**Crewed test rover with robot arm and habitat trailer**

**Who and why**
- A research group rehearses lunar surface work on desert ground on Earth. It needs a four-wheeled rover for one suited rider, with a robot arm, and a trailer carrying a habitat mock-up.
- Four trains a year, built for the group's own experiments and often opened for changes.

**What it must do**
- Carry a 110 kg suited rider.
- Tow the trailer over level sand at 0.7 m/s, with up to 1 kN of pull.
- Couple and uncouple the trailer with nobody standing at the coupling.
- Hold 10 kg in the free arm, 2.0 m behind the rover, in Earth gravity.
- Turn on the spot and drive sideways without the trailer.
- Pass over 500 mm rocks between its wheels. Keep all four wheels on the ground with one of them 300 mm higher.
- Let a person into the habitat through an opening at least 800 mm across.

**Limits**
- Whole train with rider: 500 kg.
- Rover (wheels straight) and trailer each at most 1,700 mm wide, for transport.
- 48 V supply, charged from the group's 55 V, 30 A charger. An hour and a half of towing per charge.
- Dry sand and dust.

**Safety**
- The rider, and a person walking alongside, can each stop it.
- With the power off, the rover stays braked and the trailer stays coupled.

**Cost and making**
- Aim: €200,000 a train for parts and bought items.
- We are a machining and sheet-metal shop. There is no budget for moulds or casting patterns, and two fitters do the assembly.

---

I start with the forces. The rover with its rider will come to about 420 kg, so each wheel carries about 1.03 kN. Sand takes perhaps 0.15 of the weight as drag, which is 620 N for the rover. With 1 kN of trailer pull, the wheels must push 1,620 N. The other hard case is the arm stretched out level on Earth, where its own weight counts for more than the 10 kg in its grip.

**One arm, two jobs**

The trailer could have a plain drawbar. It would take 1 kN easily, but somebody must hook it on, or it needs its own latch and a drive to line it up. The arm already has to reach 2 m behind the rover, so I let it be the drawbar. It takes hold of a port on the trailer's hatch, and a second grapple holds it to the same kind of port on the rover. Six axes would place a grapple; the seventh lets the elbow swing aside while the grapple stays put. The order is roll, pitch, roll, elbow, roll, pitch, roll.

Straight, the arm puts its grapple face 2,224 mm behind the body. The shoulder pitch then carries about 54 kg of arm centred 0.9 m out and 10 kg at 1.84 m: 477 + 181 = 658 N m. A strain wave set of size 40 at 160 to 1, with a 7.6 N m peak motor and 65% efficiency, gives 790 N m. Its continuous rating is only 280 N m, so this pose is for short moves or for the brake, which holds 6.4 × 160 = 1,020 N m. A longer motor doesn't fit the barrel that all joints share.

Towing to one side with 1 kN tilts the first axis with an estimated 950 N m. Its 100 × 150 × 20 crossed roller bearing then carries 0.6 + 2 × 950 / 124 + 0.44 × 1 = 16.4 kN, against 50.9 kN static. The two roll joints inside the links turn on pairs of taper roller bearings.

**Wheels that turn through 90 degrees**

Drive shafts from a central motor would need bevel gears at every wheel to allow driving sideways, so each wheel gets a drive in its hub and a steering drive above it. The steering axis passes through the middle of the tyre, so the load on the wheel puts no moment on it. The leg reaches over the tyre and comes down inboard. Drive and leg foot reach into the rim, hence a low 640 mm car tyre on a 19-inch rim.

A wheel drive gives 165 N m continuously. Over a 0.32 m radius that is 516 N, or 2,060 N for four, enough for the 1,620 N. At 25 rpm the rover does 0.84 m/s. Peak torque of 300 N m gives 937 N at the ground, 0.76 m below the steering bearings: 712 N m on a matched pair good for 1,800.

That makes fifteen driven axes. At four trains a year, fifteen different joints would sink the cost aim, so all share one 111 mm barrel with the same brake layout, encoders and driver board. Thirteen use a size 32 gear set; the first two arm axes take the size 40 head through an adapter. A 70 mm spigot with six M8 screws, radial in most places, joins one unit to the next, and, except at the wheels, a floating plug inside it mates as it goes home. Slip rings and hollow shafts keep the cable inside and untwisted.

**Keeping four wheels on the ground**

On a rigid frame, one wheel 300 mm up leaves another in the air. With four springs, each must give 75 mm. A spring soft enough for a wheel just to touch is 1,030 / 75 = 14 N/mm, and by then that wheel carries nothing and can't drive. I use a rocker on each side, joined by levers, rods and a cross bar, so the body takes the mean of both. The 300 mm step tilts one rocker by asin(300 / 1,300) = 13.3°, which is 6.7° against the body. Forks stop the bar when the rockers reach 15°. The belly pan is 612 mm up, and the legs leave 820 mm between them.

**Taking hold without hands**

Each grapple has two tapered pins that enter 16 mm holes with a 7 mm tip, so they catch from 4.5 mm off. Three hooks then pass the port's lip, turn 60° and are drawn back by an M16 thread. A cam forces that order: the hooks can't be pulled in until they lie behind the lip. The full 9 mm stroke takes nine seconds. At 24 N m and a friction of 0.15 the thread pulls 24,000 / (0.32 + 1.27 + 0.03) = 14.8 kN; the terms are pitch, thread friction and thrust bearing. It locks itself, so a power cut leaves the trailer coupled.

**The trailer**

The width limit lets the habitat be an eight-sided drum 1,500 mm across flats. Its skin is 1.5 mm sheet on eight stringers, because the mass limit leaves nothing for a thicker wall. The hatch opening is 900 mm. Since the hatch takes the pull, a brace with two box ribs leads it to hinges and latch, and a thumb screw locks the latch bar for towing.

Underneath is a trolley of slotted profile, welded steel axles and bought turf wheels, all chosen for cost. Turning the whole front axle by 32° would bring the tyre, at rail height, even with its rounded shoulder, to 488 cos 32° − 145 sin 32° = 337 mm from the middle; the rail's face is at 350. So the front wheels turn on two kingpins, with 50 mm of trail to follow the pull and a damper on the tie rod.

**Making it without moulds**

With no moulds or patterns, housings and hubs are turned and milled from 6061 and 7075, and the frame is welded from sawn 6061 tube and laser-cut plate. Rim halves are spun. Arm links could be milled or wound in carbon; folded 2 mm 5052 sheet, riveted into a tube, is light and costs little. That asks for open bends and laps wide enough for rivets. The elbow's covers carry no load and are printed in PA12. Gears, motors, bearings, brakes and latch servos are bought.

**Power and stopping**

Four wheel motors at 16 A draw 64 A, and the control branch up to 10 A. Whether the 80 A main fuse also bears steering and arm in desert heat has to be worked out. Brakes, gate drivers and driver logic hang on a separate 48 V line. A button on the deck, for the person alongside, and a radio stop in the rider's controller both open that line and the main contactors. The spring brakes then close.

**Building and servicing**

The fitters build and test the fifteen actuators first, then the frame with its cross bar and pan. The electrics go in on one floor plate, followed by the deck, rockers, corners and arm. The trailer is built apart and rolled up to the arm. Most joints come out with six screws at each end; the roll joints must also leave their links. With a dead servo, drum and servo are unscrewed and the draw nut is turned with a key.

**Does it meet the brief?**

- Rider: 110 kg is included in the wheel loads, and one deck rail alone would bear it with 1,080 × 710 / 4 / 1,833 = 105 MPa of 6061-T6's 240; met. There is no seat, footrest or rail, only the deck, 1,004 mm up. Against a fall it needs a seat with side rails and a lap belt, and a footrest that stays over 500 mm up.
- Speed: met, 0.84 m/s for 0.7.
- Pull of 1 kN: the wheel drives give it. The sand must then grip with 1,620 / 4,120 = 0.39 of the rover's weight, which is to be tested. The arm does not carry it steadily in every position. With the trailer 495 mm to one side, the lever about the shoulder is 0.53 m, so its 280 N m rating is reached at about 530 N. Missed there; the full pull needs the trailer in line and the elbow, rated 178 N m, within 0.18 m of that line, which is to be tested.
- Remote coupling: to be tested on uneven ground.
- Arm: reach met, 2,224 mm for 2,000. Holding 10 kg there needs a stronger clamp and is then to be tested, because the joint at the rover's port starts to open (see below). The brakes are strong enough. The motors can hold it for a short time only, since the shoulder pitch is over its 280 N m rating even with an empty grapple.
- Turning on the spot and driving sideways: met, ±90° of steering for the 45° and 90° needed.
- Rocks: missed with a rider or the trailer. The belly clears 612 mm, but with no footrest the boots hang to about 430, and the bolts under the trailer's axle beams reach down to 255. The footrest will lift the boots clear; for the trailer I ask the group whether rocks under 250 mm will do.
- Uneven ground: met, 6.7° of 15°.
- Habitat opening: met, 900 mm for 800. Inside, a floor that bears a person is missing, and so is a second way out: the coupled hatch can't be opened.
- Mass: missed. Rover, rider and trailer add up to about 580 kg, before the seat, footrest, trailer brakes, larger battery and habitat floor. I see no cheap way to shed 80 kg and more, so I ask the group whether it can accept them.
- Width: met, 1,496 mm for the rover over its wheel screws and 1,506 mm for the trailer, of 1,700.
- Supply and charger: met, 48 V with a 55 V, 30 A socket.
- Endurance: to be tested. 620 N for the rover and about 230 N for the trailer, at 0.7 m/s and through gears and motors at 56%, plus 200 W of electronics, make about 1.3 kW; 2.5 kWh then last nearly two hours. At a steady 1 kN of pull they last 1.1 hours: missed, and 3.4 kWh needed.
- Sand: seals and skirts guard the drives, but the body's side bays are open and need covers. To be tested.
- Stopping: met for the rider, by radio, and for a person on the right, by the button. Missed on the left, where the button is a metre in from the wheels; a second one must go on the deck's left edge, in series with the first. Without power the wheel brakes hold 4 × 3.2 × 100 / 0.32 = 4,000 N, more than sand can grip, and the thread locks itself.
- Cost: not costed; the sum against €200,000 is due before release. The shared actuator, sheet links, slotted profile and turf wheels serve it.

Two more weak spots are mine. The trailer has no brake, so downhill it pushes on the arm, and uncoupled it can roll away. Its rear wheels need spring brakes, released by current through the port, or by a hand lever when the fitters roll it; their torque and weight have to be worked out. They are off while it is towed, so the push downhill stays, and the slope that the arm can bear has to be worked out. And the stretched, loaded arm puts about 960 N m on the rover's port. The clamp can't tip open below about 1,430 N m (14.8 kN × 0.097 m), or 1,140 at a friction of 0.2, but one side of the rim starts to lift at about half that, so this load lifts it, which needs a test too. Towing to one side loads it more: 950 N m at the first axis, plus about 150 for the arm's weight over the 0.23 m from there to the port, while the pull takes 1 kN off the clamp. At the higher friction it then tips open at 1,050 N m. To stay shut it needs a clamp of at least 1,100 / 0.0456 + 1,000 = 25.1 kN, for which hooks, thread and servo have to be worked out.

The model that follows has none of these changes yet. Next come:

1. The cures for falling off, stopping, rolling away, the lifting rim, open bays, short endurance and the habitat's missing floor and second exit. Each of them holds up the release.
2. The group's answers. The release waits for both, on mass and on rocks.
3. The sums on cost, main fuse and slope, also before release.

design.py (build123d, millimetres) builds the pieces and their assembly, and ends with product, the parts list, where each made piece names the folder of its shop programs. Part 1 of 6:

FILE: design.py
"""Four-wheeled lunar test rover that tows a habitat module by its seven-axis arm.

x points forward, y to the left, z up; the origin lies on the ground under the rocker pivots.
"""
from collections import defaultdict, namedtuple
from functools import cache
from math import acos, asin, atan, atan2, cos, degrees, hypot, radians, sin, sqrt, tan

from build123d import *


# Metric screws: cap screws of class 12.9, countersunk ones 10.9, button heads A2; all are set with a thread locker that also seals
PITCH = {3: 0.5, 4: 0.7, 5: 0.8, 6: 1, 8: 1.25, 10: 1.5, 12: 1.75, 16: 2}
CLEAR = {3: 3.4, 4: 4.5, 5: 5.5, 6: 6.6, 8: 9, 10: 11, 12: 13.5, 16: 17.5}
HEAD = {3: 5.5, 4: 7, 5: 8.5, 6: 10, 8: 13, 10: 16, 12: 18}
BUTTON = {3: 5.7, 4: 7.6, 5: 9.5, 6: 10.5}
SPANNER = {8: 13, 12: 18}
SLIP = 0.04  # taken off a spigot that slides in or is bonded
NIP = 0.15  # gap under a cap, so that its screws clamp a bearing's outer ring; the rings are up to 0.1 under width
SHIM, SHIM_NIP = 0.5, 0.03  # room for a laminated shim, which is peeled until it and the inner ring stand that much proud of their seat
TUBE_CORNER = 3  # outside radius of all box tubes
EDGE_BREAK = 0.2  # all cut edges of metal are broken so by hand; it is drawn on the long ones of sheets and rims that a hand meets

# Actuator of all fifteen axes. z runs from the output seam to the cap; the neck points along x
BARREL_D, BARREL_BORE, CAP_SEAT_D = 111, 99, 107
CAP_SEAM, BARREL_END, CAP_TOP, LOW_CAP_TOP = 190, 204, 240, 216
CAP_SCREW_Z, O_RING_Z, O_RING_D = 194.5, 200.5, 104.7
LID_SEAM, LID_SCREW_Z, LID_RING_Z, LID_END = 238, 234, 229, 226
NECK_D, NECK_Z, NECK_LENGTH, NECK_BLEND = 96, 125, 80, 6
SPIGOT_D, SPIGOT_LENGTH, SPIGOT_BORE, COUPLING_Z, COUPLING_R, COUPLING_SUNK = 70, 24, 42, -12, 28, 0.9
SKIRT_D, CASE_START, SKIRT_END, PILOT = 130, 11, 43, 2.5
SHAFT_END_D, SHAFT_FLATS, SHAFT_BORE, SHAFT_THREAD, GENERATOR_HUB_D = 24, 22, 18, 22, 28  # rotor shaft
FLATS_PLAY = 0.15  # off the shaft's flats: the bond line in the wave generator, and room for the brake's hub to float
BALL_BORE, BALL_D, BALL_WIDTH, BALL_SHOULDER, FRONT_BALL_Z = 25, 37, 7, 35, 76  # bearing 6805
RETAINER_D, RETAINER_T, RETAINER_SCREW_R, INPUT_SEAL_WIDTH, TUBE_SEAL_WIDTH = 56, 5, 23.5, 4, 3
STATOR_D, ROTOR_BORE, STATOR_Z, END_WINDING = 85, 51, 92, 5.5  # frameless motor
SHIELD_Z, BRAKE_Z, READER_Z, READER_END, BRAKE_D, BRAKE_SCREW_R, LEAD_R = 126, 135, 154, 166, 71, 32.5, 39.5
ENCODER_D, ENCODER_T, ENCODER_PITCH, ENCODER_THREAD, MOTOR_RING_Z, OUTPUT_RING_Z = 44, 4.5, 1, 3, READER_Z + 1, READER_Z + 9.5
TUBE_D, TUBE_BORE, TUBE_Z, TUBE_THREAD, TUBE_BUSH, TUBE_SLOT = 16, 12, 20, 15, 10, 3  # cable tube
BOARD_D, BOARD_T, BOARD_Z, BOARD_SCREW_R, BOARD_BORE = 98.6, 1.6, 175, 45.3, 14.5
HEAT_PLATE_T, GAP_PAD_T, GAP_PAD_X, HEAT_PLATE_BORE = 2, 3, -20, 18  # under the board
HEAT_PLATE_Z = BOARD_Z - GAP_PAD_T - HEAT_PLATE_T
BOARD_NOTCH_X, BOARD_NOTCH, PLUG_X, PLUG_Y, PLUG_HEIGHT = 43, 10, 22, 25, 24
SIDE_PLUG_R, MOTOR_PLUG, BRAKE_PLUG, ENCODER_PLUG, THERMISTOR_PLUG = 36, 180, 105, 245, (-39, -15.6)
LEAD_NOTCH_R, LEAD_NOTCH, PHASE_PITCH, SHIELD_DOWEL_D = 47, 9, 5.7, 4
MOTOR_PLUG_PEGS = [(-SIDE_PLUG_R - 3.2, side * 10.9) for side in (-1, 1)]  # of a Mega-Fit socket
BUS_D, CORE_D, CABLE_WAY, CABLE_WINDOW = 8, 3, 16.5, 24  # hybrid cable, its power cores, and the holes for it in tongues and sockets
BUS_FLANGE, BUS_FLANGE_T, BUS_SHELL, BUS_SHELL_LENGTH, BUS_SCREW_R = (39.1, 12.5), 1, (24.7, 7.9), 6, 16.65  # D-sub 7W2, shell A to IEC 60807
BUS_REAR, BUS_REAR_BORE, BUS_POST, SPIGOT_FLOOR = 11, 28, 17, 2  # its halves stand on posts in the socket and on the floor of the spigot
SLIP_RING_D, SLIP_RING_LENGTH, SLIP_RING_TOP, SLIP_RING_SCREW_R, HOLDER_T = 30, 42, 45, 10, 2  # its top counts from the board's

# Output bearings
Roller = namedtuple("Roller", "bore d width pitch")  # crossed roller bearings
ROLLER, SHOULDER_ROLLER, BASE_ROLLER, ROLLER_TRACK = Roller(60, 90, 13, 74.2), Roller(80, 120, 16, 99), Roller(100, 150, 20, 123.8), 3.5
TAPER_D, TAPER_WIDTH, TAPER_CUP, TAPER_SHOULDER, TAPER_GAP = 85, 17, 14, 79, 9  # two taper roller bearings 32912 to ISO 355, back to back
# The seats of a bearing that covers the gear's screws: hub's shoulder, case's mouth, clamp ring's thread, seal, and the cap with its own screws
Seats = namedtuple("Seats", "rim mouth thread land seal cap_d screw screw_r screw_length")
SHOULDER_SEATS = Seats(rim=90, mouth=104, thread=75, land=90, seal=110, cap_d=140, screw=4, screw_r=64.5, screw_length=30)
BASE_SEATS = Seats(rim=108, mouth=134, thread=95, land=110, seal=130, cap_d=172, screw=5, screw_r=80, screw_length=35)  # behind the rover's body
CLAMP_PITCH, CLAMP_RELIEF, CAP_LIP, CASE_SCREW_Z, CASE_FLANGE_T = 1.5, 3, 2, 36.5, 12
SOCKET_PINS, SOCKET_PIN_D, SOCKET_PIN_DEPTH = 6, 3.2, 4  # holes by which a clamp ring is tightened

# Gear heads, with z from their own seam: a strain wave set of size 32, and one of size 40 in the arm's first two axes.
# stack is the length of the motor that goes with it; lift is how far the larger head moves the rest of the actuator back;
# brake is the length that a second brake disc adds, and twin that of a second output bearing; wider bearings move the seam out to z = -stretch
CAP_FACE, SEAL_WIDTH, ROLLER_Z, FLEX_Z = 1, 8, 13, 30  # bearing cap, its seal, output bearing and flexspline
Gear = namedtuple("Gear", "case_d spline_d teeth_d spline_z spline_end screw screw_r screw_length boss_d boss_bore boss_top boss_screw boss_screw_r roller seats stack lift brake twin stretch")
SMALL = Gear(case_d=116, spline_d=110, teeth_d=81.4, spline_z=54, spline_end=68, screw=5, screw_r=50, screw_length=70, boss_d=52, boss_bore=26, boss_top=37,
             boss_screw=8, boss_screw_r=20, roller=ROLLER, seats=None, stack=23, lift=0, brake=0, twin=0, stretch=0)
LARGE = Gear(case_d=SHOULDER_SEATS.cap_d, spline_d=135, teeth_d=101.6, spline_z=58.6, spline_end=75.6, screw=6, screw_r=60, screw_length=50, boss_d=64, boss_bore=32, boss_top=38,
             boss_screw=10, boss_screw_r=25, roller=SHOULDER_ROLLER, seats=SHOULDER_SEATS, stack=26, lift=20, brake=5, twin=0, stretch=0)
BASE = LARGE._replace(roller=BASE_ROLLER, seats=BASE_SEATS, stretch=BASE_ROLLER.width - SHOULDER_ROLLER.width)  # the arm's first axis
ROLL = SMALL._replace(screw_length=100, stretch=2 * TAPER_WIDTH + TAPER_GAP - ROLLER.width)  # a link turns on the taper roller bearings, which lie inside it
STEERING = SMALL._replace(screw_length=90, twin=ROLLER.width)  # a leg hangs on a matched pair, good for 1800 N m; its cap lies inside the yoke
ROLLER_END = ROLLER_Z + ROLLER.width
ROLL_HOLE_D = 6.2  # the long screw holes of a roll gear case

# Running gear
WHEELBASE, TRACK, TYRE_D, TYRE_WIDTH = 1300, 1280, 640, 185
BEAD_D, RIM_WIDTH, LIP_D, RIM_T, RIM_BORE = 487.4, 165, 522, 3, 380  # rim 19 x 6.5 J H2 to ETRTO and ISO 4000-2
BEAD_TAPER, BEAD_SEAT, HUMP_CORNER, HUMP_AT = 5, 15, 244.3, 25  # once its corner is rounded, the hump is 486.7 across, 21 from the lip
BEAD_TOE = BEAD_D / 2 - BEAD_SEAT * tan(radians(BEAD_TAPER))
LIP_R, LIP_WIDTH, LIP_WRAP = 9.5, 12, 30  # the J flange rolls outward; the tyre lies on it for so many degrees
RIM_SPLIT, WHEEL_MIDDLE, DISC_D, DISC_T, RIM_SCREW_R, RIM_SCREWS = 22, 58, 430, 8, 204, 40
BELL_D, BELL_FACE, BRIM_D, BELL_SCREW_R, BRIM_SCREW_R, FLANGE_D, FLANGE_FACE = 168, -44, 236, 70, 106, 160, -40
PIVOT_Z = 872
STEER_SEAM = PIVOT_Z - NECK_Z
AXLE_DROP = STEER_SEAM - TYRE_D / 2
YOKE_D, YOKE_HEIGHT, YOKE_FLOOR, YOKE_ROOF, YOKE_TONGUE, TONGUE_PLAY = 150, 57, 32, 8, 50, 0.4
LEG_X, LEG_DEPTH, LEG_WIDTH, LEG_WALL, FOOT_D, FOOT_TOP, KNEE_ANGLE = 200, 60, 80, 4, 124, 13, 45
FOOT_X, FOOT_Z = NECK_Z - WHEEL_MIDDLE, NECK_LENGTH - AXLE_DROP
KNEE_Z = FOOT_Z + FOOT_TOP + (LEG_X - FOOT_X) / tan(radians(KNEE_ANGLE))
THIGH_LENGTH, SHIN_LENGTH = -YOKE_HEIGHT - KNEE_Z, (LEG_X - FOOT_X) / sin(radians(KNEE_ANGLE))
LEG_SCREWS = [(across, down) for across in (-16, 16) for down in (10, YOKE_TONGUE - 10)]
YOKE_COVER_SCREWS = [(-49, 49), (-49, -49), (155, 33), (155, -33)]

# Rocker. z runs outward from the body's side, y down
HUB_D, HUB_SCREW_R, BARREL_START, LEVER_END, CENTRE_START, CENTRE_END = 130, 57, 30, 75, 105, 155
PIVOT_BORE, PIVOT_D, PIVOT_WIDTH, CUP_WIDTH, CUP_PRESS = 50, 80, 20, 15.5, 0.04  # two taper roller bearings 32010, back to back
AXLE_LAND, AXLE_BORE, AXLE_SHOULDER, AXLE_NUT, AXLE_END, AXLE_SCREW_R = 60, 25, 39, 95, 106, 47
PIVOT_SEAT, CENTRE_BORE, NUT_PITCH, DOUBLER_D, DOUBLER_T = 100, 90, 1.5, 206, 6
DOUBLER_SCREW_R = 93
BEAM_HEIGHT, BEAM_WIDTH, BEAM_WALL, BEAM_START, BEAM_TONGUE, BEAM_MIDDLE = 80, 40, 3, 66, 95, 130
KNUCKLE_D, KNUCKLE_LENGTH, KNUCKLE_SHOULDER, KNUCKLE_BEAM, LID_SCREW_R = 110, 70, 56, 45, 48
TONGUE_HEIGHT, TONGUE_WIDTH = BEAM_HEIGHT - 2 * BEAM_WALL - TONGUE_PLAY, BEAM_WIDTH - 2 * BEAM_WALL - TONGUE_PLAY
BEAM_LENGTH = WHEELBASE / 2 - BEAM_START - KNUCKLE_SHOULDER
BEAM_SCREWS = [(along, up) for along in (14, 36) for up in (-24, 0, 24)]
ROCK, FREE_ROCK, STOP_D, STOP_DOWN = 15, 17, 24, 107
LEVER_T, LEVER_TOP, LEVER_TIP, LEVER_WAIST, LEVER_POCKET = 20, 90, 40, 125, 14
ROD_Z, ROD_Y, ROD_LENGTH, ROD_D, ROD_INSET, BALL_NECKS = 649, 450, 325, 22, 35, 28
BAR_T, BAR_WIDTH, BAR_TIP, PIN_SCREW_R, BUSH_D, BUSH_FLANGE = 20, 64, 26, 27, 23, 1.5
FORK_Y, FORK_LENGTH, FORK_HEIGHT = 366, 212, 45

# Body
BODY_LENGTH, BODY_WIDTH, FRAME_BOTTOM, FRAME_TOP, DECK_T, FLOOR_T = 980, 770, 680, 1000, 4, 3
TUBE, TOP_TUBE, TUBE_WALL, PLATE_T, PLATE_WIDTH = 30, 20, 5, 8, 320
RAIL_X, RAIL_Y = (BODY_LENGTH - TUBE) / 2, (BODY_WIDTH - TUBE) / 2
BAY_BOTTOM, BAY_TOP, DECK_TOP = FRAME_BOTTOM + TUBE, FRAME_TOP - TOP_TUBE, FRAME_TOP + DECK_T
CROSS_LENGTH, FLOOR_TOP = BODY_WIDTH - 2 * TUBE, BAY_BOTTOM + FLOOR_T
PAN_BOTTOM, PAN_T, PAN_SLOT = 612, 1.5, 170
EYE_X, EYE_Y, GUSSET = 410, 332, 130
DECK_SCREWS_X, FLOOR_SCREWS_Y, PAN_SCREWS_X = (-450, -270, -90, 90, 270, 450), (-328, 328), (-432, -120, 190)
FLOOR_RAILS_X, DECK_RAILS_X = (-ROD_LENGTH, 0, ROD_LENGTH), (0, 250)
POST_SCREWS_Z = (30, 240)
SINK_WIDTH, SINK_DEPTH, SINK_HEIGHT, SINK_SCREW_Y = 250, 25, 285, 110
STOP_BOX = (-350, -275)
# Units on the floor: size and places. Battery and computer show through the side
UNITS = {
    "Battery": ((270, 600, 245), [(300, 0)]),
    "Main computer": ((230, 200, 130), [(-320, -215)]),
    "Radio": ((120, 90, 40), [(-400, 260)]),
    "Converter 24 V": ((160, 100, 38), [(-360, 140)]),
    "Converter 12 V": ((130, 98, 38), [(-350, 10)]),
    "Contactor": ((60, 66, 72), [(90, 70), (90, -70)]),
    "Main fuse": ((40, 80, 36), [(90, 230)]),
    "Isolator": ((70, 70, 60), [(-215, 295)]),  # in reach through the open left bay
    "Control fuse": ((30, 60, 30), [(-215, 200)]),
    "Safety relay": ((100, 45, 110), [(-80, -240)]),
    "Inertial unit": ((56, 40, 24), [(-210, 50)]),
    "Stop receiver": ((50, 90, 40), [(-282, 260)]),
    "Precharge relay": ((50, 70, 40), [(90, -170)]),
    "Braking resistor": ((60, 300, 30), [(-100, 170)]),
    "Charge socket": ((70, 44, 50), [(230, 328)]),  # in reach through the open left bay
}
BATTERY_HOLE = 5.8  # ISO 273 coarse for M5, since the battery's screws lie far apart
POWER_BOARD, POWER_BOARD_AT = (160, 100), (-100, -100)
POWER_BOARD_HOLES = [(x, y) for x in (-75, 75) for y in (-45, 45)] + [(14, 45), (0, -45)]  # the middle posts stand by the studs and by the fuses
POWER_INLETS = {"computer": (-56, 30), "run": (-28, 34), "48 V": (0, 34), "return": (28, 34), "resistor": (56, 34)}
POWER_OUTLETS = [(27 * k - 4, -30) for k in range(-2, 3)]
COVER_HEIGHT, COVER_WALL, COVER_PLAY, COVER_HOLE, COVER_SCREW = 55, 3, 5, 20, (50, 66)

# Arm
SHOULDER_Z, LINK_LENGTH, ELBOW_OFFSET = 845, 755, 220
WRIST_OFFSET = NECK_Z + NECK_LENGTH
ARM_SWIVEL, HATCH_X, HATCH_Y = -7, -2488, -495  # the first axis, and where the trailer stands; the other axes follow
LINK_AF, LINK_CHAMFER, LINK_T, LINK_LAP = 122, 25, 2, 30
LINK_INSIDE, PLUG_AF, LINK_COLLAR_D = LINK_AF - 2 * LINK_T - TONGUE_PLAY, LINK_AF - 2 * LINK_T - 0.1, 122
PLUG_SEAM = LINK_LENGTH - 2 * NECK_LENGTH
PLUG_LENGTH, PLUG_SCREWS_Z, ROLL_SCREWS_Z, SHELL_SCREW = 85, (45, 73), (81, 168), (12, 18)
LINK_START, LINK_END = 12, PLUG_SEAM - 30
ROOT_COLLAR_D, ROOT_SCREW_Z, ROOT_SCREW_Y, FIT_D, FIT_LENGTH, FIT_THREAD = 128, 24, 20, 6, 6, 8  # fitted screws round a link's root, and their shoulder
SEAM_RIVETS_Z, SEAM_RIVET_AT = range(28, 549, 40), 17.5
KNUCKLE_NECK_Z, KNUCKLE_END = NECK_Z - ELBOW_OFFSET, -155
SHELL_D, POD_HEIGHT, POD_START, POD_FULL, SHELL_T = 142, 146, 109.7, 45, 2
POD_END, POD_CAP, HOOD_HEIGHT, POD_SCREW, AERIALS = -125, 40, 54, (30, 55), [(42, 25)]
HOOD_SCREWS = [(-15, 0), (15, 0)]
ELBOW_BOTTOM, ELBOW_LID_T, ELBOW_LID_SCREW_Z = 112, 4, 100

# Grapple and port. z runs back from the joint's seam
DRUM_D, DRUM_BORE, DRUM_BACK, DRUM_FLOOR, DRUM_END, DRUM_SCREW_Z = 225, 219, -25, -33, -150, -142
NOSE_D, NOSE_FLOOR, PORT_FACE, PORT_LIP, PORT_PLATE, PORT_BASE = 200, -195, -205, -214, -225, -235
PORT_SIDE, PORT_SCREW, GUIDE_R, GUIDE_D, CONTACT_D, UNDOCK, PARKED = 250, 108, 75, 16, 28, 300, 1200
HOOK_R, HOOK_HUB_R, HOOK_WIDTH, HOOK_T, HOOK_PLAY, LATCH_D, LATCH_SHOULDER, LATCH_END = 42, 22, 20, 8, 2, 25, -167, -140
DRAW, SWING, LATCH_TURN, OVERDRAW, DRAW_SCREW, DRAW_THREAD = 4, 5, 60, 2, 16, 24  # the hooks go out straight, then further as they turn
DRAW_TURN = 360 * (DRAW + SWING) / PITCH[DRAW_SCREW]
CROSS_PIN_D, CROSS_PIN_LENGTH, CROSS_PIN_Z, CAM_PLAY, CAM_FLOOR = 8, 40, -173.5, 0.2, 7.5
THRUST_D, THRUST_SEAT, THRUST_Z, THRUST_END = 42, 3.5, -161, -150  # thrust bearing 51105
NUT_SHOULDER, NUT_NECK_D, NUT_TOP, DRIVE_PIN_R, DRIVE_PIN_D, DRIVE_PIN_SEAT, SENSOR_D, SENSOR_LENGTH = -143, 36, -136, 13, 6, 7, 6.5, 22
LATCH_FLANGE_D, LATCH_FLANGE_T, LATCH_FOOT_T, LATCH_SCREW_R, LATCH_WAIST_D, LATCH_BUSH_D = 86, 5, 6, 37, 56, 28
SERVO_Z, SERVO_D, SERVO_LENGTH, SERVO_FLANGE_T, SERVO_PILOT_D, SERVO_OUTPUT_D, SERVO_OUT = -132, 60, 62, 8, 52, 38, 3
GUIDE_SEAT, GUIDE_LENGTH, GUIDE_TAPER, PORT_DOWEL_D, PORT_RELIEF_D, PORT_RELIEF = 14, 29.5, 5, 6, 182, 1
GRAPPLE_BOARD_R, GRAPPLE_BOARD_X, GRAPPLE_BOARD_Y, GRAPPLE_BOARD_HOLES = 94, 45, 70, [(50, 64), (50, -64), (88, -14)]
GRAPPLE_PLUGS = {"bus": (54, 34), "contacts": (54, -34), "servo": (76, 34), "sensor": (76, -38), "camera": (63, -58)}
CONTACT_FLANGE, CONTACT_FLANGE_T, CONTACT_SCREWS = (58, 32), 3, [(0, 20), (0, -23)]  # unlike, so that a block goes on one way only
CAMERA_X, EAR_SCREW = 141, (98, 22)

# Module. z runs forward from the hatch's face, y up
PORT_Z, MODULE_AF, MODULE_CORNER, SKIN_T, RING_T = 1175, 1500, 100, 1.5, 3
COLLAR_ROOT, COLLAR_AF, COLLAR_LENGTH, COLLAR_SHEET_T, RING_BORE = 1280, 1150, 278, 2, 1240
HATCH_AF, HATCH_T, OPENING_AF, GASKET_T, GASKET_GAP, FRAME_T = 970, 4, 900, 3, 2, 6
FRAME_FACE = -HATCH_T - GASKET_GAP
RING_FACE = FRAME_FACE - FRAME_T - COLLAR_LENGTH
SKIN_LENGTH, STRINGER_WIDTH, STRINGER_T = 1134, 50, 6
MODULE_MIDDLE = RING_FACE - RING_T - SKIN_LENGTH / 2
SKIN_SCREWS = [(across, along) for across in (-14, 14) for along in (-540, 0, 540)]
SPLICE_SCREWS = [(side * across, up) for side in (-1, 1) for across, up in ((37, 722), (110, 722), (110, 658))]
CLEAT_SCREWS = [(-16, 730), (16, 730)]
FRAME_SCREWS = [(i * x, j * y) for x, y in ((110, 535), (378, 378)) for i in (-1, 1) for j in (-1, 1)]  # they blank the threads that held the frame in its welding jig
STRAP_SPAN, STRAP_PITCH, STRAP_BAR, STRAP_T = 140, 108, 16, 4
STRAP_SCREWS = [(i * STRAP_SPAN, j * STRAP_PITCH) for i in (-1, 1) for j in (-1, 0, 1)]
HINGE_X, HINGE_Y, HINGE_Z, HINGE_LENGTH, HINGE_EYE, HINGE_PIN = -505, 185, 23, 140, 32, 16
LEAF_DROP, LEAF_T, LEAF_START, LEAF_END, LEAF_GAP, HINGE_BORE = 17, 10, 18, 55, 0.1, HINGE_PIN + 0.1
LEAF_SCREWS = [(44, along) for along in (-55, -20, 20, 55)]
HINGE_PLATE_SCREWS = [(x, side * y) for x in (-385, -345) for y in (108, 148) for side in (1, -1)]
HINGE_EDGE_SCREWS = [(-420, y) for y in (-230, 0, 230)]
LATCH_PLATE_SCREWS = [(x, y) for x in (335, 365) for y in (108, 148)]
BAR_PIVOT, KEEPER_AT, HANDLE_AT, HANDLE_SPAN, HATCH_PLATE_T = (425, 35), (522, 0), (510, 180), 110, 6
HANDLE_D, HANDLE_HEIGHT, HANDLE_BEND = 10, 45, 20
LATCH_BAR_LENGTH, LATCH_BAR_T = 98, 10
LATCH_SHAFT_D, LATCH_SHAFT_END, TOMMY_D, TOMMY_Z = 12, -26, 6, -17.5  # the latch's inside handle
BRACE_LENGTH, RIB_Y, RIB_WIDTH, RIB_DEPTH, RIB_WALL = 880, 128, 30, 50, 2

# Trolley. x runs forward from the hatch's face, z up from the ground
TROLLEY_TYRE_D, TROLLEY_TYRE_WIDTH, TROLLEY_TRACK, TROLLEY_BASE = 420, 160, 1120, 1640
PROFILE, PROFILE_PORT, RAIL_SPREAD, RAIL_BOTTOM = 60, 15, 320, 340
AXLE_WIDTH, AXLE_HEIGHT, KINGPIN_Y, SPINDLE_D, SLEEVE_D, CRUSH_D = 50, 70, 430, 20, 30, 14
TRAIL = 50  # the front wheels run behind their kingpins, and so follow the pull
AXLE_X = TROLLEY_BASE / 2 + TRAIL
KINGPIN_RISE, SPINDLE_REACH, BLOCK_T, TROLLEY_HUB, STEEL_WALL, ANGLE_LEG, ANGLE_T = 155, 180, 30, 60, 2.5, 40, 4
COLLARS = {SPINDLE_D: (40, 15), HINGE_PIN: (34, 13)}  # clamping collars: diameter and width for each bore
CRADLE_SPREAD, CRADLE_HEIGHT, CRADLE_LENGTH, POST_Y, BRACKET_SHEET = 540, 25, 1060, 470, 4
POST_LENGTH = POST_Y - MODULE_AF / 2 * (sqrt(2) - 1)
CORNER_LEG, CORNER_WIDTH, CORNER_T, CORNER_BOLT = 50, 40, 5, 30  # cast brackets between rails and axle beams
STEER_ARM, STEER_HORN, STEER_LOCK, STEER_T, PEG_D, PEG_LENGTH = (-130, -35), 50, 27, 10, 20, 35
DAMPER_EYES, DAMPER_D, DAMPER_LENGTH, DAMPER_ROD, DAMPER_EYE_T, DAMPER_POST = [(-60, -210), (STEER_ARM[0], 210)], 36, 320, 12, 9.8, 15

UP, DOWN = (Align.CENTER, Align.CENTER, Align.MIN), (Align.CENTER, Align.CENTER, Align.MAX)
X, Y, Z = Vector(1, 0, 0), Vector(0, 1, 0), Vector(0, 0, 1)
FLIP = Rot(180, 0, 0)


# ---------------------------------------------------------------- Places, sketches and holes

def frame(origin, z, x):
    return Location(Plane(origin, x_dir=x, z_dir=z))


def ring(radius, z, count, start=0, down=False):
    """Places on a bolt circle, looking up or down."""
    return [Rot(0, 0, start + 360 * k / count) * Pos(radius, 0, z) * Rot(180 * down, 0, 0) for k in range(count)]


def radial(radius, z, count, start=0):
    """Places round a barrel, looking outward."""
    return [Rot(0, 0, start + 360 * k / count) * Pos(radius, 0, z) * Rot(0, 90, 0) for k in range(count)]


def spots(points, z, down=False):
    return [Pos(x, y, z) * Rot(180 * down, 0, 0) for x, y in points]


def grid(x, y):
    return [(i * x, j * y) for i in (-1, 1) for j in (-1, 1)]


def outline(*corners, plane=Plane.XY):
    """A face through corners (x, y), or (x, y, radius) where they are rounded."""
    area = sum(a[0] * b[1] - a[1] * b[0] for a, b in zip(corners, corners[1:] + corners[:1]))
    with BuildSketch(plane) as sketch:
        Polygon(*[corner[:2] for corner in corners][::1 if area > 0 else -1], align=None)
        for x, y, radius in (corner for corner in corners if len(corner) == 3):
            fillet(sketch.vertices().sort_by_distance((x, y, 0))[0], radius)
    return sketch.sketch


def turned(*corners):
    """Half the section of a round piece, through (diameter, z), or (diameter, z, chamfer)."""
    flat, points = [Vector(corner[0] / 2, corner[1]) for corner in corners], []
    for k, corner in enumerate(corners):
        sides = (flat[k - 1], flat[(k + 1) % len(flat)])
        points += [flat[k] + (side - flat[k]).normalized() * corner[2] for side in sides] if len(corner) == 3 else [flat[k]]
    return outline(*[(point.X, point.Y) for point in points], plane=Plane.XZ)


def folded(path, thickness, radius, plane=Plane.XY):
    """The section of a bent sheet whose metal lies left of the path; radius is that inside the bends, unless a point has its own."""
    points, radii = [Vector(*point[:2]) for point in path], [(*point, radius)[2] for point in path]
    lefts = [Z.cross((b - a).normalized()) for a, b in zip(points, points[1:])]
    right, left = [], []
    for point, radius, before, after in zip(points, radii, lefts[:1] + lefts, lefts + lefts[-1:]):
        inner, turn = point + (before + after) * (thickness / (1 + before.dot(after))), before.cross(after).Z
        bent = abs(turn) > 1e-6
        right.append((point.X, point.Y, radius + thickness * (turn > 0))[:2 + bent])
        left.append((inner.X, inner.Y, radius + thickness * (turn < 0))[:2 + bent])
    return outline(*right, *left[::-1], plane=plane)


def octagon(across, radius=0, z=0):
    half, side = across / 2, across / 2 * tan(radians(22.5))
    corners = [(half, side), (side, half), (-side, half), (-half, side), (-half, -side), (-side, -half), (side, -half), (half, -side)]
    return outline(*[(*corner, radius)[:2 + bool(radius)] for corner in corners], plane=Plane.XY.offset(z))


def keyhole(diameter, width, start, end, z, blend=12):
    """A disc with a bar along x, blended where they meet."""
    with BuildSketch(Plane.XY.offset(z)) as sketch:
        Circle(diameter / 2)
        with Locations(((start + end) / 2, 0)):
            Rectangle(end - start, width)
        fillet([v for v in sketch.vertices() if abs(hypot(v.X, v.Y) - diameter / 2) < 0.01 and abs(abs(v.Y) - width / 2) < 0.01], blend)
    return sketch.sketch


def drill(places, diameter, depth):
    with Locations(*places):
        Cylinder(diameter / 2, depth, align=DOWN, mode=Mode.SUBTRACT)


def tap(places, size, depth):
    """Blind threads, drilled three pitches deeper. A through thread is a hole of its major diameter."""
    drill(places, size, depth)
    drill(places, round(size - PITCH[size] + 0.01, 1), depth + 3 * PITCH[size])


def ream(places, diameter, depth):
    """Blind holes for dowels; the drill goes a little deeper than the reamer."""
    drill(places, diameter, depth)
    drill(places, diameter - 0.2, depth + 0.6)
    with Locations(*[place * Pos(0, 0, -depth - 0.6) for place in places]):
        Cone(0, diameter / 2 - 0.1, 0.3 * (diameter - 0.2), align=DOWN, mode=Mode.SUBTRACT)


def countersink(places, size, depth, sunk=0):
    """Holes for ISO 10642 screws."""
    drill(places, CLEAR[size], depth)
    mouth = 1.12 * size + sunk
    with Locations(*places):
        Cone(1, mouth, mouth - 1, align=DOWN, mode=Mode.SUBTRACT)


def break_edges(edges, size):
    """With a size of 0 the piece is as it leaves the machine."""
    if size:
        chamfer(edges, size)


NECK = frame((NECK_LENGTH, 0, NECK_Z), X, Z)  # where the spigot that enters a neck has its seam
COUPLING = radial(NECK_D / 2, COUPLING_Z, 6, 30)
SPIGOT = [(BUS_REAR_BORE, SPIGOT_FLOOR), (SPIGOT_BORE, SPIGOT_FLOOR), (SPIGOT_BORE, -SPIGOT_LENGTH, 1), (SPIGOT_D - SLIP, -SPIGOT_LENGTH, 1)]
PORT_SCREWS = [(i * PORT_SCREW, j * PORT_SCREW) for i in (-1, 0, 1) for j in (-1, 0, 1) if i or j]
PORT_DOWELS = [(60, 60), (60, -60)]


def spigot_threads(start=30, seam=0):
    drill(radial(SPIGOT_D / 2, seam + COUPLING_Z, 6, start), 8, 15)


def coupling_holes(seam=Pos()):
    countersink([seam * place for place in COUPLING], 8, 14, COUPLING_SUNK)


def plug_screws(z=SPIGOT_FLOOR, start=90):
    """Of the bus plug in a spigot."""
    return ring(BUS_SCREW_R, z, 2, start, down=True)


def socket_screws(z=-SPIGOT_LENGTH, seam=Pos()):
    """Of the bus socket that it meets."""
    return [seam * Pos(0, side * BUS_SCREW_R, z) for side in (1, -1)]


def make_ring(bore, diameter, height, z=0):
    with BuildPart() as part:
        revolve(turned((bore, z), (diameter, z), (diameter, z + height), (bore, z + height)), Axis.Z)
    return part.part


def box_tube(width, height, wall, plane=Plane.XY):
    with BuildSketch(plane) as sketch:
        RectangleRounded(width, height, TUBE_CORNER)
        Rectangle(width - 2 * wall, height - 2 * wall, mode=Mode.SUBTRACT)
    return sketch.sketch


def mitre(z, angle, keep):
    """A saw cut through the z axis that rises toward +x."""
    split(bisect_by=Plane((0, 0, z), z_dir=(-sin(radians(angle)), 0, cos(radians(angle)))), keep=keep)


# ---------------------------------------------------------------- Fasteners

def shank(size, length):
    return [(0, -length), (size, -length, 0.1 * size)]


def key_socket(across, top, depth):
    with BuildSketch(Plane.XY.offset(top)) as sketch:
        RegularPolygon(across / 2, 6, major_radius=False)
    extrude(sketch.sketch, -depth, mode=Mode.SUBTRACT)


def make_cap_screw(size, length):
    with BuildPart() as part:
        revolve(turned(*shank(size, length), (size, 0), (HEAD[size], 0), (HEAD[size], size), (0, size)), Axis.Z)
        key_socket(0.8 * size, size, 0.55 * size)
    return part.part


def make_button_screw(size, length):
    head, top = BUTTON[size], 0.55 * size
    with BuildPart() as part:
        revolve(turned(*shank(size, length), (size, 0), (head, 0), (0.92 * head, 0.4 * top), (0.8 * size, top), (0, top)), Axis.Z)
        key_socket(0.62 * size, top, 0.35 * size)
    return part.part


def make_sunk_screw(size, length):
    with BuildPart() as part:
        revolve(turned(*shank(size, length), (size, -0.62 * size), (2.24 * size, 0), (0, 0)), Axis.Z)
        key_socket(0.62 * size, 0, 0.44 * size)
    return part.part


def make_tapping_screw():
    with BuildPart() as part:
        revolve(turned((0, -16), (0.7, -16), (3.5, -13.2), (3.5, 0), (6.6, 0), (6.6, 2.9, 1.1), (0, 2.9)), Axis.Z)
    return part.part


def make_fitted_screw():
    """A low head, a ground shoulder and an M5 thread."""
    with BuildPart() as part:
        revolve(turned(*shank(5, FIT_LENGTH + FIT_THREAD), (5, -FIT_LENGTH), (FIT_D - 0.02, -FIT_LENGTH, 0.2), (FIT_D - 0.02, 0), (10, 0), (10, 2.5, 0.8), (0, 2.5)), Axis.Z)
        key_socket(3, 2.5, 2)
    return part.part


def make_shoulder_screw():
    """ISO 7379, shoulder 8 x 10, thread M6; z = 0 is the shoulder's seat."""
    with BuildPart() as part:
        revolve(turned(*shank(6, 11), (6, -2.6), (4.6, -2.6), (4.6, 0), (8, 0), (8, 10), (13, 10), (13, 15.5), (0, 15.5)), Axis.Z)
        key_socket(4, 15.5, 3.3)
    return part.part


def make_blind_rivet():
    """As set in two link sheets."""
    grip = 2 * LINK_T
    with BuildPart() as part:
        revolve(turned((0, -grip - 3), (4.6, -grip - 3, 0.7), (4.6, -grip), (3.2, -grip), (3.2, 0), (6.7, 0), (6.7, 0.45), (3.6, 1.3), (2, 1.3), (2, 0), (0, 0)), Axis.Z)
    return part.part


def make_spring_pin(diameter, length):
    """ISO 8752, as it sits in its hole."""
    with BuildPart() as part:
        revolve(turned((0.6 * diameter, 0), (diameter, 0, 0.5), (diameter, length, 0.5), (0.6 * diameter, length)), Axis.Z)
    return part.part


def make_dowel(diameter, length):
    """ISO 2338."""
    with BuildPart() as part:
        revolve(turned((0, 0), (diameter, 0, diameter / 10), (diameter, length, diameter / 10), (0, length)), Axis.Z)
    return part.part


def make_standoff(length):
    with BuildPart() as part:
        with BuildSketch():
            RegularPolygon(2.75, 6, major_radius=False)
        extrude(amount=length)
        revolve(turned(*shank(3, 6), (3, 0), (0, 0)), Axis.Z)
        drill([Pos(0, 0, length)], 3, 6)
    return part.part


def make_thumb_screw():
    """DIN 653 M6 x 25."""
    with BuildPart() as part:
        revolve(turned(*shank(6, 25), (6, 0), (24, 0, 0.5), (24, 5, 0.5), (0, 5)), Axis.Z)
    return part.part


def make_grommet(hole=12):
    """For a 3 mm wall."""
    with BuildPart() as part:
        revolve(turned((BUS_D, -5), (hole + 4, -5, 1), (hole + 4, -3), (hole, -3), (hole, 0), (hole + 4, 0), (hole + 4, 2, 1), (BUS_D, 2)), Axis.Z)
    return part.part


def make_gland():
    with BuildPart() as part:
        with BuildSketch():
            RegularPolygon(7.5, 6, major_radius=False)
        extrude(amount=3.5)
        revolve(turned((0, -8), (12, -8), (12, 5.5), (16.8, 5.5), (16.8, 16), (12, 22), (0, 22)), Axis.Z)
        Hole(3)
    return part.part


def make_nut(size, height, collar=0):
    with BuildPart() as part:
        with BuildSketch():
            RegularPolygon(SPANNER[size] / 2, 6, major_radius=False)
        extrude(amount=height)
        Cylinder(0.47 * SPANNER[size], height + collar, align=UP)
        Hole(size / 2)
    return part.part


def make_eye_bolt():
    """DIN 580 M16."""
    with BuildPart() as part:
        revolve(turned(*shank(16, 27), (16, 0), (35, 0), (35, 6), (22, 12), (0, 12)), Axis.Z)
        with Locations((0, 0, 32)):
            Torus(24.5, 6.8, rotation=(90, 0, 0))
    return part.part


def make_flanged_bush(seat=BUSH_D):
    """Wall and flange are alike in thickness; z = 0 is under the flange."""
    bore = seat - 2 * BUSH_FLANGE
    with BuildPart() as part:
        revolve(turned((bore, -10), (seat, -10, 0.5), (seat, 0), (bore + 10, 0), (bore + 10, BUSH_FLANGE), (bore, BUSH_FLANGE)), Axis.Z)
    return part.part


# ---------------------------------------------------------------- Actuator

def housing_room():
    """Seats of the front bearing, the stator and the end shield"""
    seat_end, web = FRONT_BALL_Z + BALL_WIDTH, FRONT_BALL_Z + BALL_WIDTH + 2
    return turned((0, SMALL.spline_end), (84, SMALL.spline_end), (84, FRONT_BALL_Z - 1.5), (RETAINER_D, FRONT_BALL_Z - 1.5, 0.3), (RETAINER_D, FRONT_BALL_Z + NIP),
                  (BALL_D, FRONT_BALL_Z + NIP, 0.5), (BALL_D, seat_end), (BALL_SHOULDER, seat_end), (BALL_SHOULDER, web), (STATOR_D - 3.5, web), (STATOR_D - 3.5, STATOR_Z),
                  (STATOR_D + SLIP, STATOR_Z), (STATOR_D + SLIP, SHIELD_Z - 0.5), (STATOR_D + 1, SHIELD_Z), (BARREL_BORE, SHIELD_Z),
                  (BARREL_BORE, BARREL_END - 0.5), (BARREL_BORE + 1, BARREL_END), (0, BARREL_END))


def housing_outside(*collars):
    seat, face, pilot = CAP_SEAT_D - 0.1, SMALL.spline_end, SMALL.spline_d - SLIP
    return turned((0, face), (pilot, face, 0.5), (pilot, face + PILOT + 0.2), (BARREL_D, face + PILOT + 0.2), *collars,
                  (BARREL_D, CAP_SEAM), (seat, CAP_SEAM), (seat, O_RING_Z - 1), (O_RING_D, O_RING_Z - 1), (O_RING_D, O_RING_Z + 1),
                  (seat, O_RING_Z + 1), (seat, BARREL_END, 0.8), (0, BARREL_END))


def case_screws(gear, z, down=False):
    return ring(gear.screw_r, z, 12, 0 if gear in (LARGE, BASE) else 15, down)


def boss_screws(gear, z):
    return ring(gear.boss_screw_r, z, 8, 22.5)


def retainer_screws(z):
    return ring(RETAINER_SCREW_R, z, 3, 90, down=True)


def shield_screws(z):
    return ring(BOARD_SCREW_R, z, 3, 90)


def board_screws(z):
    return ring(BOARD_SCREW_R, z, 3, 30)


def heat_plate_screws(z):
    return ring(BOARD_SCREW_R, z, 3, 45)


def slip_ring_screws(z):
    return ring(SLIP_RING_SCREW_R, z, 3, 30)


def shield_dowel(z):
    return ring(46, z, 1, 120)


def housing_threads():
    tap(case_screws(SMALL, SMALL.spline_end, down=True), SMALL.screw, 17)
    drill(retainer_screws(FRONT_BALL_Z), 3, BALL_WIDTH + 2)
    tap(shield_screws(SHIELD_Z), 3, 11)
    ream(shield_dowel(SHIELD_Z), SHIELD_DOWEL_D, 6)
    drill(radial(CAP_SEAT_D / 2, CAP_SCREW_Z, 6), 3, 5)


def add_neck(part, z):
    """A side neck, blended into the barrel, with the socket of the joint coupling."""
    seam = Pos(0, 0, z - NECK_Z) * NECK
    with Locations(seam):
        Cylinder(NECK_D / 2, NECK_LENGTH, align=DOWN)
    fillet([edge for edge in part.edges() if edge.geom_type not in (GeomType.LINE, GeomType.CIRCLE)], NECK_BLEND)
    drill([seam], SPIGOT_D, SPIGOT_LENGTH)
    with Locations(seam):
        Cone(SPIGOT_D / 2 - 1, SPIGOT_D / 2 + 0.5, 1.5, align=DOWN, mode=Mode.SUBTRACT)
    coupling_holes(seam)
    return seam


@cache
def make_tee_housing():
    with BuildPart() as part:
        revolve(housing_outside().rotate(Axis.Z, 180), Axis.Z)
        seam = add_neck(part, NECK_Z)
        revolve(housing_room().rotate(Axis.Z, 180), Axis.Z, mode=Mode.SUBTRACT)
        drill([seam * Pos(14, 0, 0)], CABLE_WINDOW, 34)
        tap(socket_screws(seam=seam), 3, 7)
        housing_threads()
    return part.part


def link_flats(start, end, across=LINK_INSIDE, turn=0):
    with Locations(*ring(across / 2 + 10, start, 4, turn)):
        Box(20, LINK_AF, end - start, align=UP, mode=Mode.SUBTRACT)


def fitted_holes(places):
    """Reamed together with a link's sheet, for a fitted screw"""
    ream(places, FIT_D, FIT_LENGTH - 1.5)
    tap(places, 5, FIT_LENGTH + FIT_THREAD - 1)


def make_roll_housing():
    """Lies inside a link, whose sheets are screwed to the flats of its two collars"""
    collars = [corner for z in ROLL_SCREWS_Z for corner in ((BARREL_D, z - 8), (LINK_COLLAR_D, z - 8, 0.5), (LINK_COLLAR_D, z + 8, 0.5), (BARREL_D, z + 8))]
    with BuildPart() as part:
        revolve(housing_outside(*collars), Axis.Z)
        revolve(housing_room(), Axis.Z, mode=Mode.SUBTRACT)
        link_flats(SMALL.spline_end, BARREL_END)
        housing_threads()
        fitted_holes(radial(LINK_INSIDE / 2, ROLL_SCREWS_Z[0], 4))
        drill(radial(LINK_INSIDE / 2, ROLL_SCREWS_Z[1], 4), 5, 10)
    return part.part


def gear_room(gear):
    return round(gear.teeth_d + 2.6)


def spline_seat(gear):
    """The corners of a gear case's rear end."""
    end = gear.spline_end + PILOT
    return [(gear.case_d, end, 1.5), (gear.spline_d, end, 0.5), (gear.spline_d, gear.spline_z)]


def make_gear_case(gear=SMALL, skirt=False):
    """The rover's drives have a wider case, whose skirt keeps sand off the bearing cap."""
    seat, room = ROLLER.d, gear_room(gear)
    start, shoulder = CASE_START - gear.twin, seat - 9
    plain = [(gear.case_d, start, 0.5)]
    hem = [*plain, (gear.case_d, 1)] if gear.twin else [(gear.case_d + 0.4, start), (gear.case_d + 0.4, 1, 0.5)]
    wide = [*hem, (SKIRT_D, 1, 1), (SKIRT_D, SKIRT_END, 2), (gear.case_d, SKIRT_END)]
    with BuildPart() as part:
        revolve(turned((seat, start, 0.5), *(wide if skirt else plain), *spline_seat(gear),
                       (room, gear.spline_z), (room, FLEX_Z - 0.5), (shoulder, FLEX_Z - 0.5), (shoulder, ROLLER_END), (seat, ROLLER_END)), Axis.Z)
        drill(case_screws(gear, gear.spline_z), CLEAR[gear.screw], gear.spline_z - start)
    return part.part


def bearing_cap_screws(gear, z):
    return ring(gear.seats.screw_r, z, 12, 15, down=True)

def make_shoulder_gear_case(gear=LARGE):
    """Its face backs the bearing's outer ring, under which its own screws are sunk; the step round it centres the cap"""
    seats, room, step, back = gear.seats, gear_room(gear), ROLLER_END + PILOT, ROLLER_END + CASE_FLANGE_T
    pilot = seats.cap_d - 2 * CAP_LIP - SLIP
    flange = [(seats.cap_d, back, 1), (gear.case_d, back)] if seats.cap_d > gear.case_d else []
    recess = [(room, FLEX_Z + 0.5), (seats.mouth, FLEX_Z + 0.5)] if seats.mouth > room else []
    with BuildPart() as part:
        revolve(turned((seats.mouth, ROLLER_END, 0.5), (pilot, ROLLER_END, 0.5), (pilot, step), (seats.cap_d, step, 0.5), *flange, *spline_seat(gear),
                       (room, gear.spline_z), *recess), Axis.Z)
        drill(case_screws(gear, ROLLER_END, down=True), CLEAR[gear.screw], gear.spline_z - ROLLER_END)
        drill(case_screws(gear, ROLLER_END, down=True), HEAD[gear.screw] + 1, CASE_SCREW_Z - ROLLER_END)
        tap(bearing_cap_screws(gear, ROLLER_END), seats.screw, CASE_FLANGE_T)
    return part.part


def root_screws(radius, count):
    return [place * Pos(0, side * ROOT_SCREW_Y, 0) for place in radial(radius, ROOT_SCREW_Z, count) for side in (1, -1)]


def make_roll_gear_case():
    """The cups of its two bearings are pressed against the rib between them. The flats of its collar carry the root of a link."""
    seat, room, seam = TAPER_D - CUP_PRESS, TAPER_D + 1, Pos(0, 0, -ROLL.stretch)
    start, mouth, rib = CASE_START - NIP - ROLL.stretch, ROLLER_Z + 1 - ROLL.stretch, ROLLER_END - TAPER_WIDTH
    with BuildPart() as part:
        revolve(turned((ROLLER.d, start, 0.5), (ROLL.case_d, start, 0.5), *spline_seat(ROLL), (room, ROLL.spline_z), (room, ROLLER_END), (seat, ROLLER_END - 1.5),
                       (seat, rib), (TAPER_SHOULDER, rib), (TAPER_SHOULDER, rib - TAPER_GAP), (seat, rib - TAPER_GAP), (seat, mouth, 1), (ROLLER.d, mouth)), Axis.Z)
        add(make_ring(ROLL.spline_d, ROOT_COLLAR_D, 20, ROOT_SCREW_Z - 10 - ROLL.stretch))
        link_flats(start, ROLL.spline_z)
        link_flats(start, ROLL.spline_z, LINK_COLLAR_D, 45)  # under the rivets
        fitted_holes([seam * place for place in root_screws(LINK_INSIDE / 2, 4)])
        drill(case_screws(ROLL, ROLL.spline_z), ROLL_HOLE_D, ROLL.spline_z - start)
    return part.part


ADAPTER_SUNK = 6.5


def make_gear_adapter():
    """Carries the large gear head on the common housing."""
    start, end, pilot = LARGE.spline_end, SMALL.spline_end + LARGE.lift, LARGE.spline_d - SLIP
    with BuildPart() as part:
        revolve(turned((104, start), (pilot, start, 0.5), (pilot, start + PILOT), (131, start + PILOT), (131, end, 1), (SMALL.case_d - 2.6, end),
                       (SMALL.case_d - 2.6, end + PILOT), (SMALL.spline_d, end + PILOT, 0.5), (SMALL.spline_d, end), (84, end), (84, start + 1), (104, start + 1)), Axis.Z)
        drill(case_screws(SMALL, start, down=True), CLEAR[SMALL.screw], end - start)
        drill(case_screws(SMALL, start, down=True), HEAD[SMALL.screw] + 1, ADAPTER_SUNK)
        drill(case_screws(LARGE, start, down=True), LARGE.screw, end - start)
    return part.part


def make_bearing_cap():
    """Holds the shaft seal. Its face stands off the case, so its pilot clamps the bearing's split outer ring; on a roll joint it lies on the case."""
    pilot, seal, seal_end = ROLLER.d - SLIP, ROLLER.bore + 25, CAP_FACE + SEAL_WIDTH
    with BuildPart() as part:
        revolve(turned((seal, CAP_FACE, 0.5), (SMALL.case_d, CAP_FACE, 0.5), (SMALL.case_d, CASE_START - NIP, 0.5), (pilot, CASE_START - NIP), (pilot, ROLLER_Z, 0.5),
                       (seal - 5, ROLLER_Z), (seal - 5, seal_end), (seal, seal_end)), Axis.Z)
        drill(case_screws(SMALL, CAP_FACE, down=True), CLEAR[SMALL.screw], 10)
        drill(case_screws(SMALL, CAP_FACE, down=True), HEAD[SMALL.screw] + 1, SMALL.screw + 0.5)
    return part.part


def make_shoulder_bearing_cap(gear=LARGE):
    """Holds the shaft seal and the bearing's split outer ring. Its face stands off the case, so its screws clamp that ring on the case"""
    seats, front, floor, face = gear.seats, CAP_FACE - gear.stretch, ROLLER_END - gear.roller.width, ROLLER_END - NIP
    lip = seats.cap_d - 2 * CAP_LIP
    with BuildPart() as part:
        revolve(turned((seats.seal, front, 0.5), (seats.cap_d, front, 0.3), (seats.cap_d, face + PILOT, 0.5), (lip, face + PILOT, 0.5), (lip, face), (gear.roller.d, face, 0.5),
                       (gear.roller.d, floor), (seats.seal - 4, floor), (seats.seal - 4, front + SEAL_WIDTH), (seats.seal, front + SEAL_WIDTH)), Axis.Z)
        drill(bearing_cap_screws(gear, front), CLEAR[seats.screw], face - front)
        drill(bearing_cap_screws(gear, front), HEAD[seats.screw] + 1, seats.screw + 0.5)
    return part.part


def hub_shoulder(gear):
    return ROLLER_Z - gear.twin - gear.stretch - SHIM


def hub_section(gear, face, *outside):
    """From the spigot along those corners to the face that takes the flexspline's screws, and back through the cable's way."""
    pilot = gear.boss_bore - SLIP
    spigot = [(TUBE_D - 2, TUBE_Z - 2, 0.5), (22, TUBE_Z - 2), (22, SPIGOT_FLOOR + 5), (BUS_REAR_BORE, SPIGOT_FLOOR + 5), *SPIGOT]
    return turned(*[(diameter, z - gear.stretch, *edge) for diameter, z, *edge in spigot], *outside, (pilot, face), (pilot, gear.boss_top - 1, 0.5),
                  (TUBE_D + SLIP, gear.boss_top - 1, 0.5), (TUBE_D + SLIP, TUBE_Z), (TUBE_D - 2, TUBE_Z))


def hub_threads(gear, face):
    if not gear.twin:
        spigot_threads(seam=-gear.stretch)
    tap(plug_screws(SPIGOT_FLOOR - gear.stretch), 3, 6)
    tap(ring(COUPLING_R, -SPIGOT_LENGTH - gear.stretch, 6, down=True), 8, 15)
    tap(boss_screws(gear, face), gear.boss_screw, 16 + face - ROLLER_END)


def make_output_hub(gear=SMALL):
    with BuildPart() as part:
        revolve(hub_section(gear, ROLLER_END, (SPIGOT_D - SLIP, hub_shoulder(gear)), (ROLLER.bore, hub_shoulder(gear)), (ROLLER.bore, ROLLER_END, 0.5)), Axis.Z)
        hub_threads(gear, ROLLER_END)
    return part.part


def clamp_thread(gear):
    """Where the hub's thread for the clamp ring begins and ends."""
    return CAP_FACE - 0.5 - gear.stretch, ROLLER_END - gear.roller.width + 0.5 - CLAMP_RELIEF


def make_shoulder_output_hub(gear=LARGE):
    """The bearing goes on over the spigot, and the clamp ring draws it against the rim"""
    seats, (start, end) = gear.seats, clamp_thread(gear)
    relief, seat = seats.thread - 2.4, end + CLAMP_RELIEF
    with BuildPart() as part:
        revolve(hub_section(gear, FLEX_Z, (SPIGOT_D - SLIP, start), (seats.thread, start, 1), (seats.thread, end), (relief, end), (relief, seat), (gear.roller.bore, seat, 0.5),
                            (gear.roller.bore, ROLLER_END), (seats.rim, ROLLER_END, 0.3), (seats.rim, FLEX_Z - 0.5, 0.3), (gear.boss_d, FLEX_Z - 0.5), (gear.boss_d, FLEX_Z)), Axis.Z)
        hub_threads(gear, FLEX_Z)
    return part.part


def make_bearing_shim():
    return make_ring(ROLLER.bore + 0.1, ROLLER.bore + 10, SHIM + SHIM_NIP)


def make_clamp_ring():
    rim = ROLLER.bore + 10
    with BuildPart() as part:
        revolve(turned((SMALL.boss_bore, ROLLER_END, 0.5), (rim, ROLLER_END), (rim, FLEX_Z - 0.5), (SMALL.boss_d, FLEX_Z - 0.5), (SMALL.boss_d, FLEX_Z),
                       (SMALL.boss_bore, FLEX_Z)), Axis.Z)
        drill(boss_screws(SMALL, FLEX_Z), CLEAR[SMALL.boss_screw], FLEX_Z - ROLLER_END)
    return part.part


def make_shoulder_clamp_ring(gear=LARGE):
    """A pin socket screws it against the bearing's inner ring, with a thread locker that also seals; the shaft seal runs on it"""
    seats, front, face = gear.seats, CAP_FACE - gear.stretch, ROLLER_END - gear.roller.width
    with BuildPart() as part:
        revolve(turned((seats.thread, front, 0.3), (seats.land - 1.5, front), (seats.land - SLIP, front + 2), (seats.land - SLIP, face, 0.3), (seats.thread, face, 0.3)), Axis.Z)
        drill(ring((seats.thread + seats.land) / 4, front, SOCKET_PINS, down=True), SOCKET_PIN_D, SOCKET_PIN_DEPTH)
    return part.part


def tube_length(gear):
    return gear.lift + OUTPUT_RING_Z + gear.brake + ENCODER_T - TUBE_Z


def make_cable_tube(gear=SMALL):
    """Turns with the output, as the cable in it does; the slot in its end drives the slip ring. It runs in a bush next to the output encoder's ring."""
    top = tube_length(gear)
    with BuildPart() as part:
        revolve(turned((TUBE_BORE, 0), (TUBE_D, 0), (TUBE_D, top - ENCODER_T), (TUBE_THREAD, top - ENCODER_T), (TUBE_THREAD, top, 0.5), (TUBE_BORE, top)), Axis.Z)
        with Locations((0, 0, top)):
            Box(TUBE_D, TUBE_SLOT, TUBE_SLOT, align=DOWN, mode=Mode.SUBTRACT)
    return part.part


def roller_track(roller, gap):
    """The V in which the crossed rollers run."""
    circle, middle = roller.pitch + gap, roller.width / 2
    return [(circle, 0), (circle, middle - ROLLER_TRACK), (circle + 2 * ROLLER_TRACK, middle), (circle, middle + ROLLER_TRACK), (circle, roller.width)]


def make_roller_outer_ring(roller=ROLLER):
    with BuildPart() as part:
        revolve(turned(*roller_track(roller, 0.5), (roller.d, roller.width, 0.6), (roller.d, 0, 0.6)), Axis.Z)
    return part.part


def make_roller_inner_ring(roller=ROLLER):
    """The row of rollers is one ridge on this ring"""
    with BuildPart() as part:
        revolve(turned(*roller_track(roller, 0), (roller.bore, roller.width, 0.6), (roller.bore, 0, 0.6)), Axis.Z)
    return part.part


def taper_track(z, gap=0):
    """The raceway of a roll joint's bearing, whose cone has its back on z = 0."""
    return 76 + 0.44 * (TAPER_WIDTH - z) - gap, z


def make_taper_cup():
    front = TAPER_WIDTH - TAPER_CUP
    with BuildPart() as part:
        revolve(turned(taper_track(front), (TAPER_D, front, 0.3), (TAPER_D, TAPER_WIDTH, 1), taper_track(TAPER_WIDTH)), Axis.Z)
    return part.part


def make_taper_cone():
    """The row of rollers is one ridge on this ring"""
    with BuildPart() as part:
        revolve(turned((ROLLER.bore, 0, 1), (73, 0), (73, 3), taper_track(3, 0.1), taper_track(15.5, 0.1), (67, 15.5), (67, TAPER_WIDTH),
                       (ROLLER.bore, TAPER_WIDTH, 0.3)), Axis.Z)
    return part.part
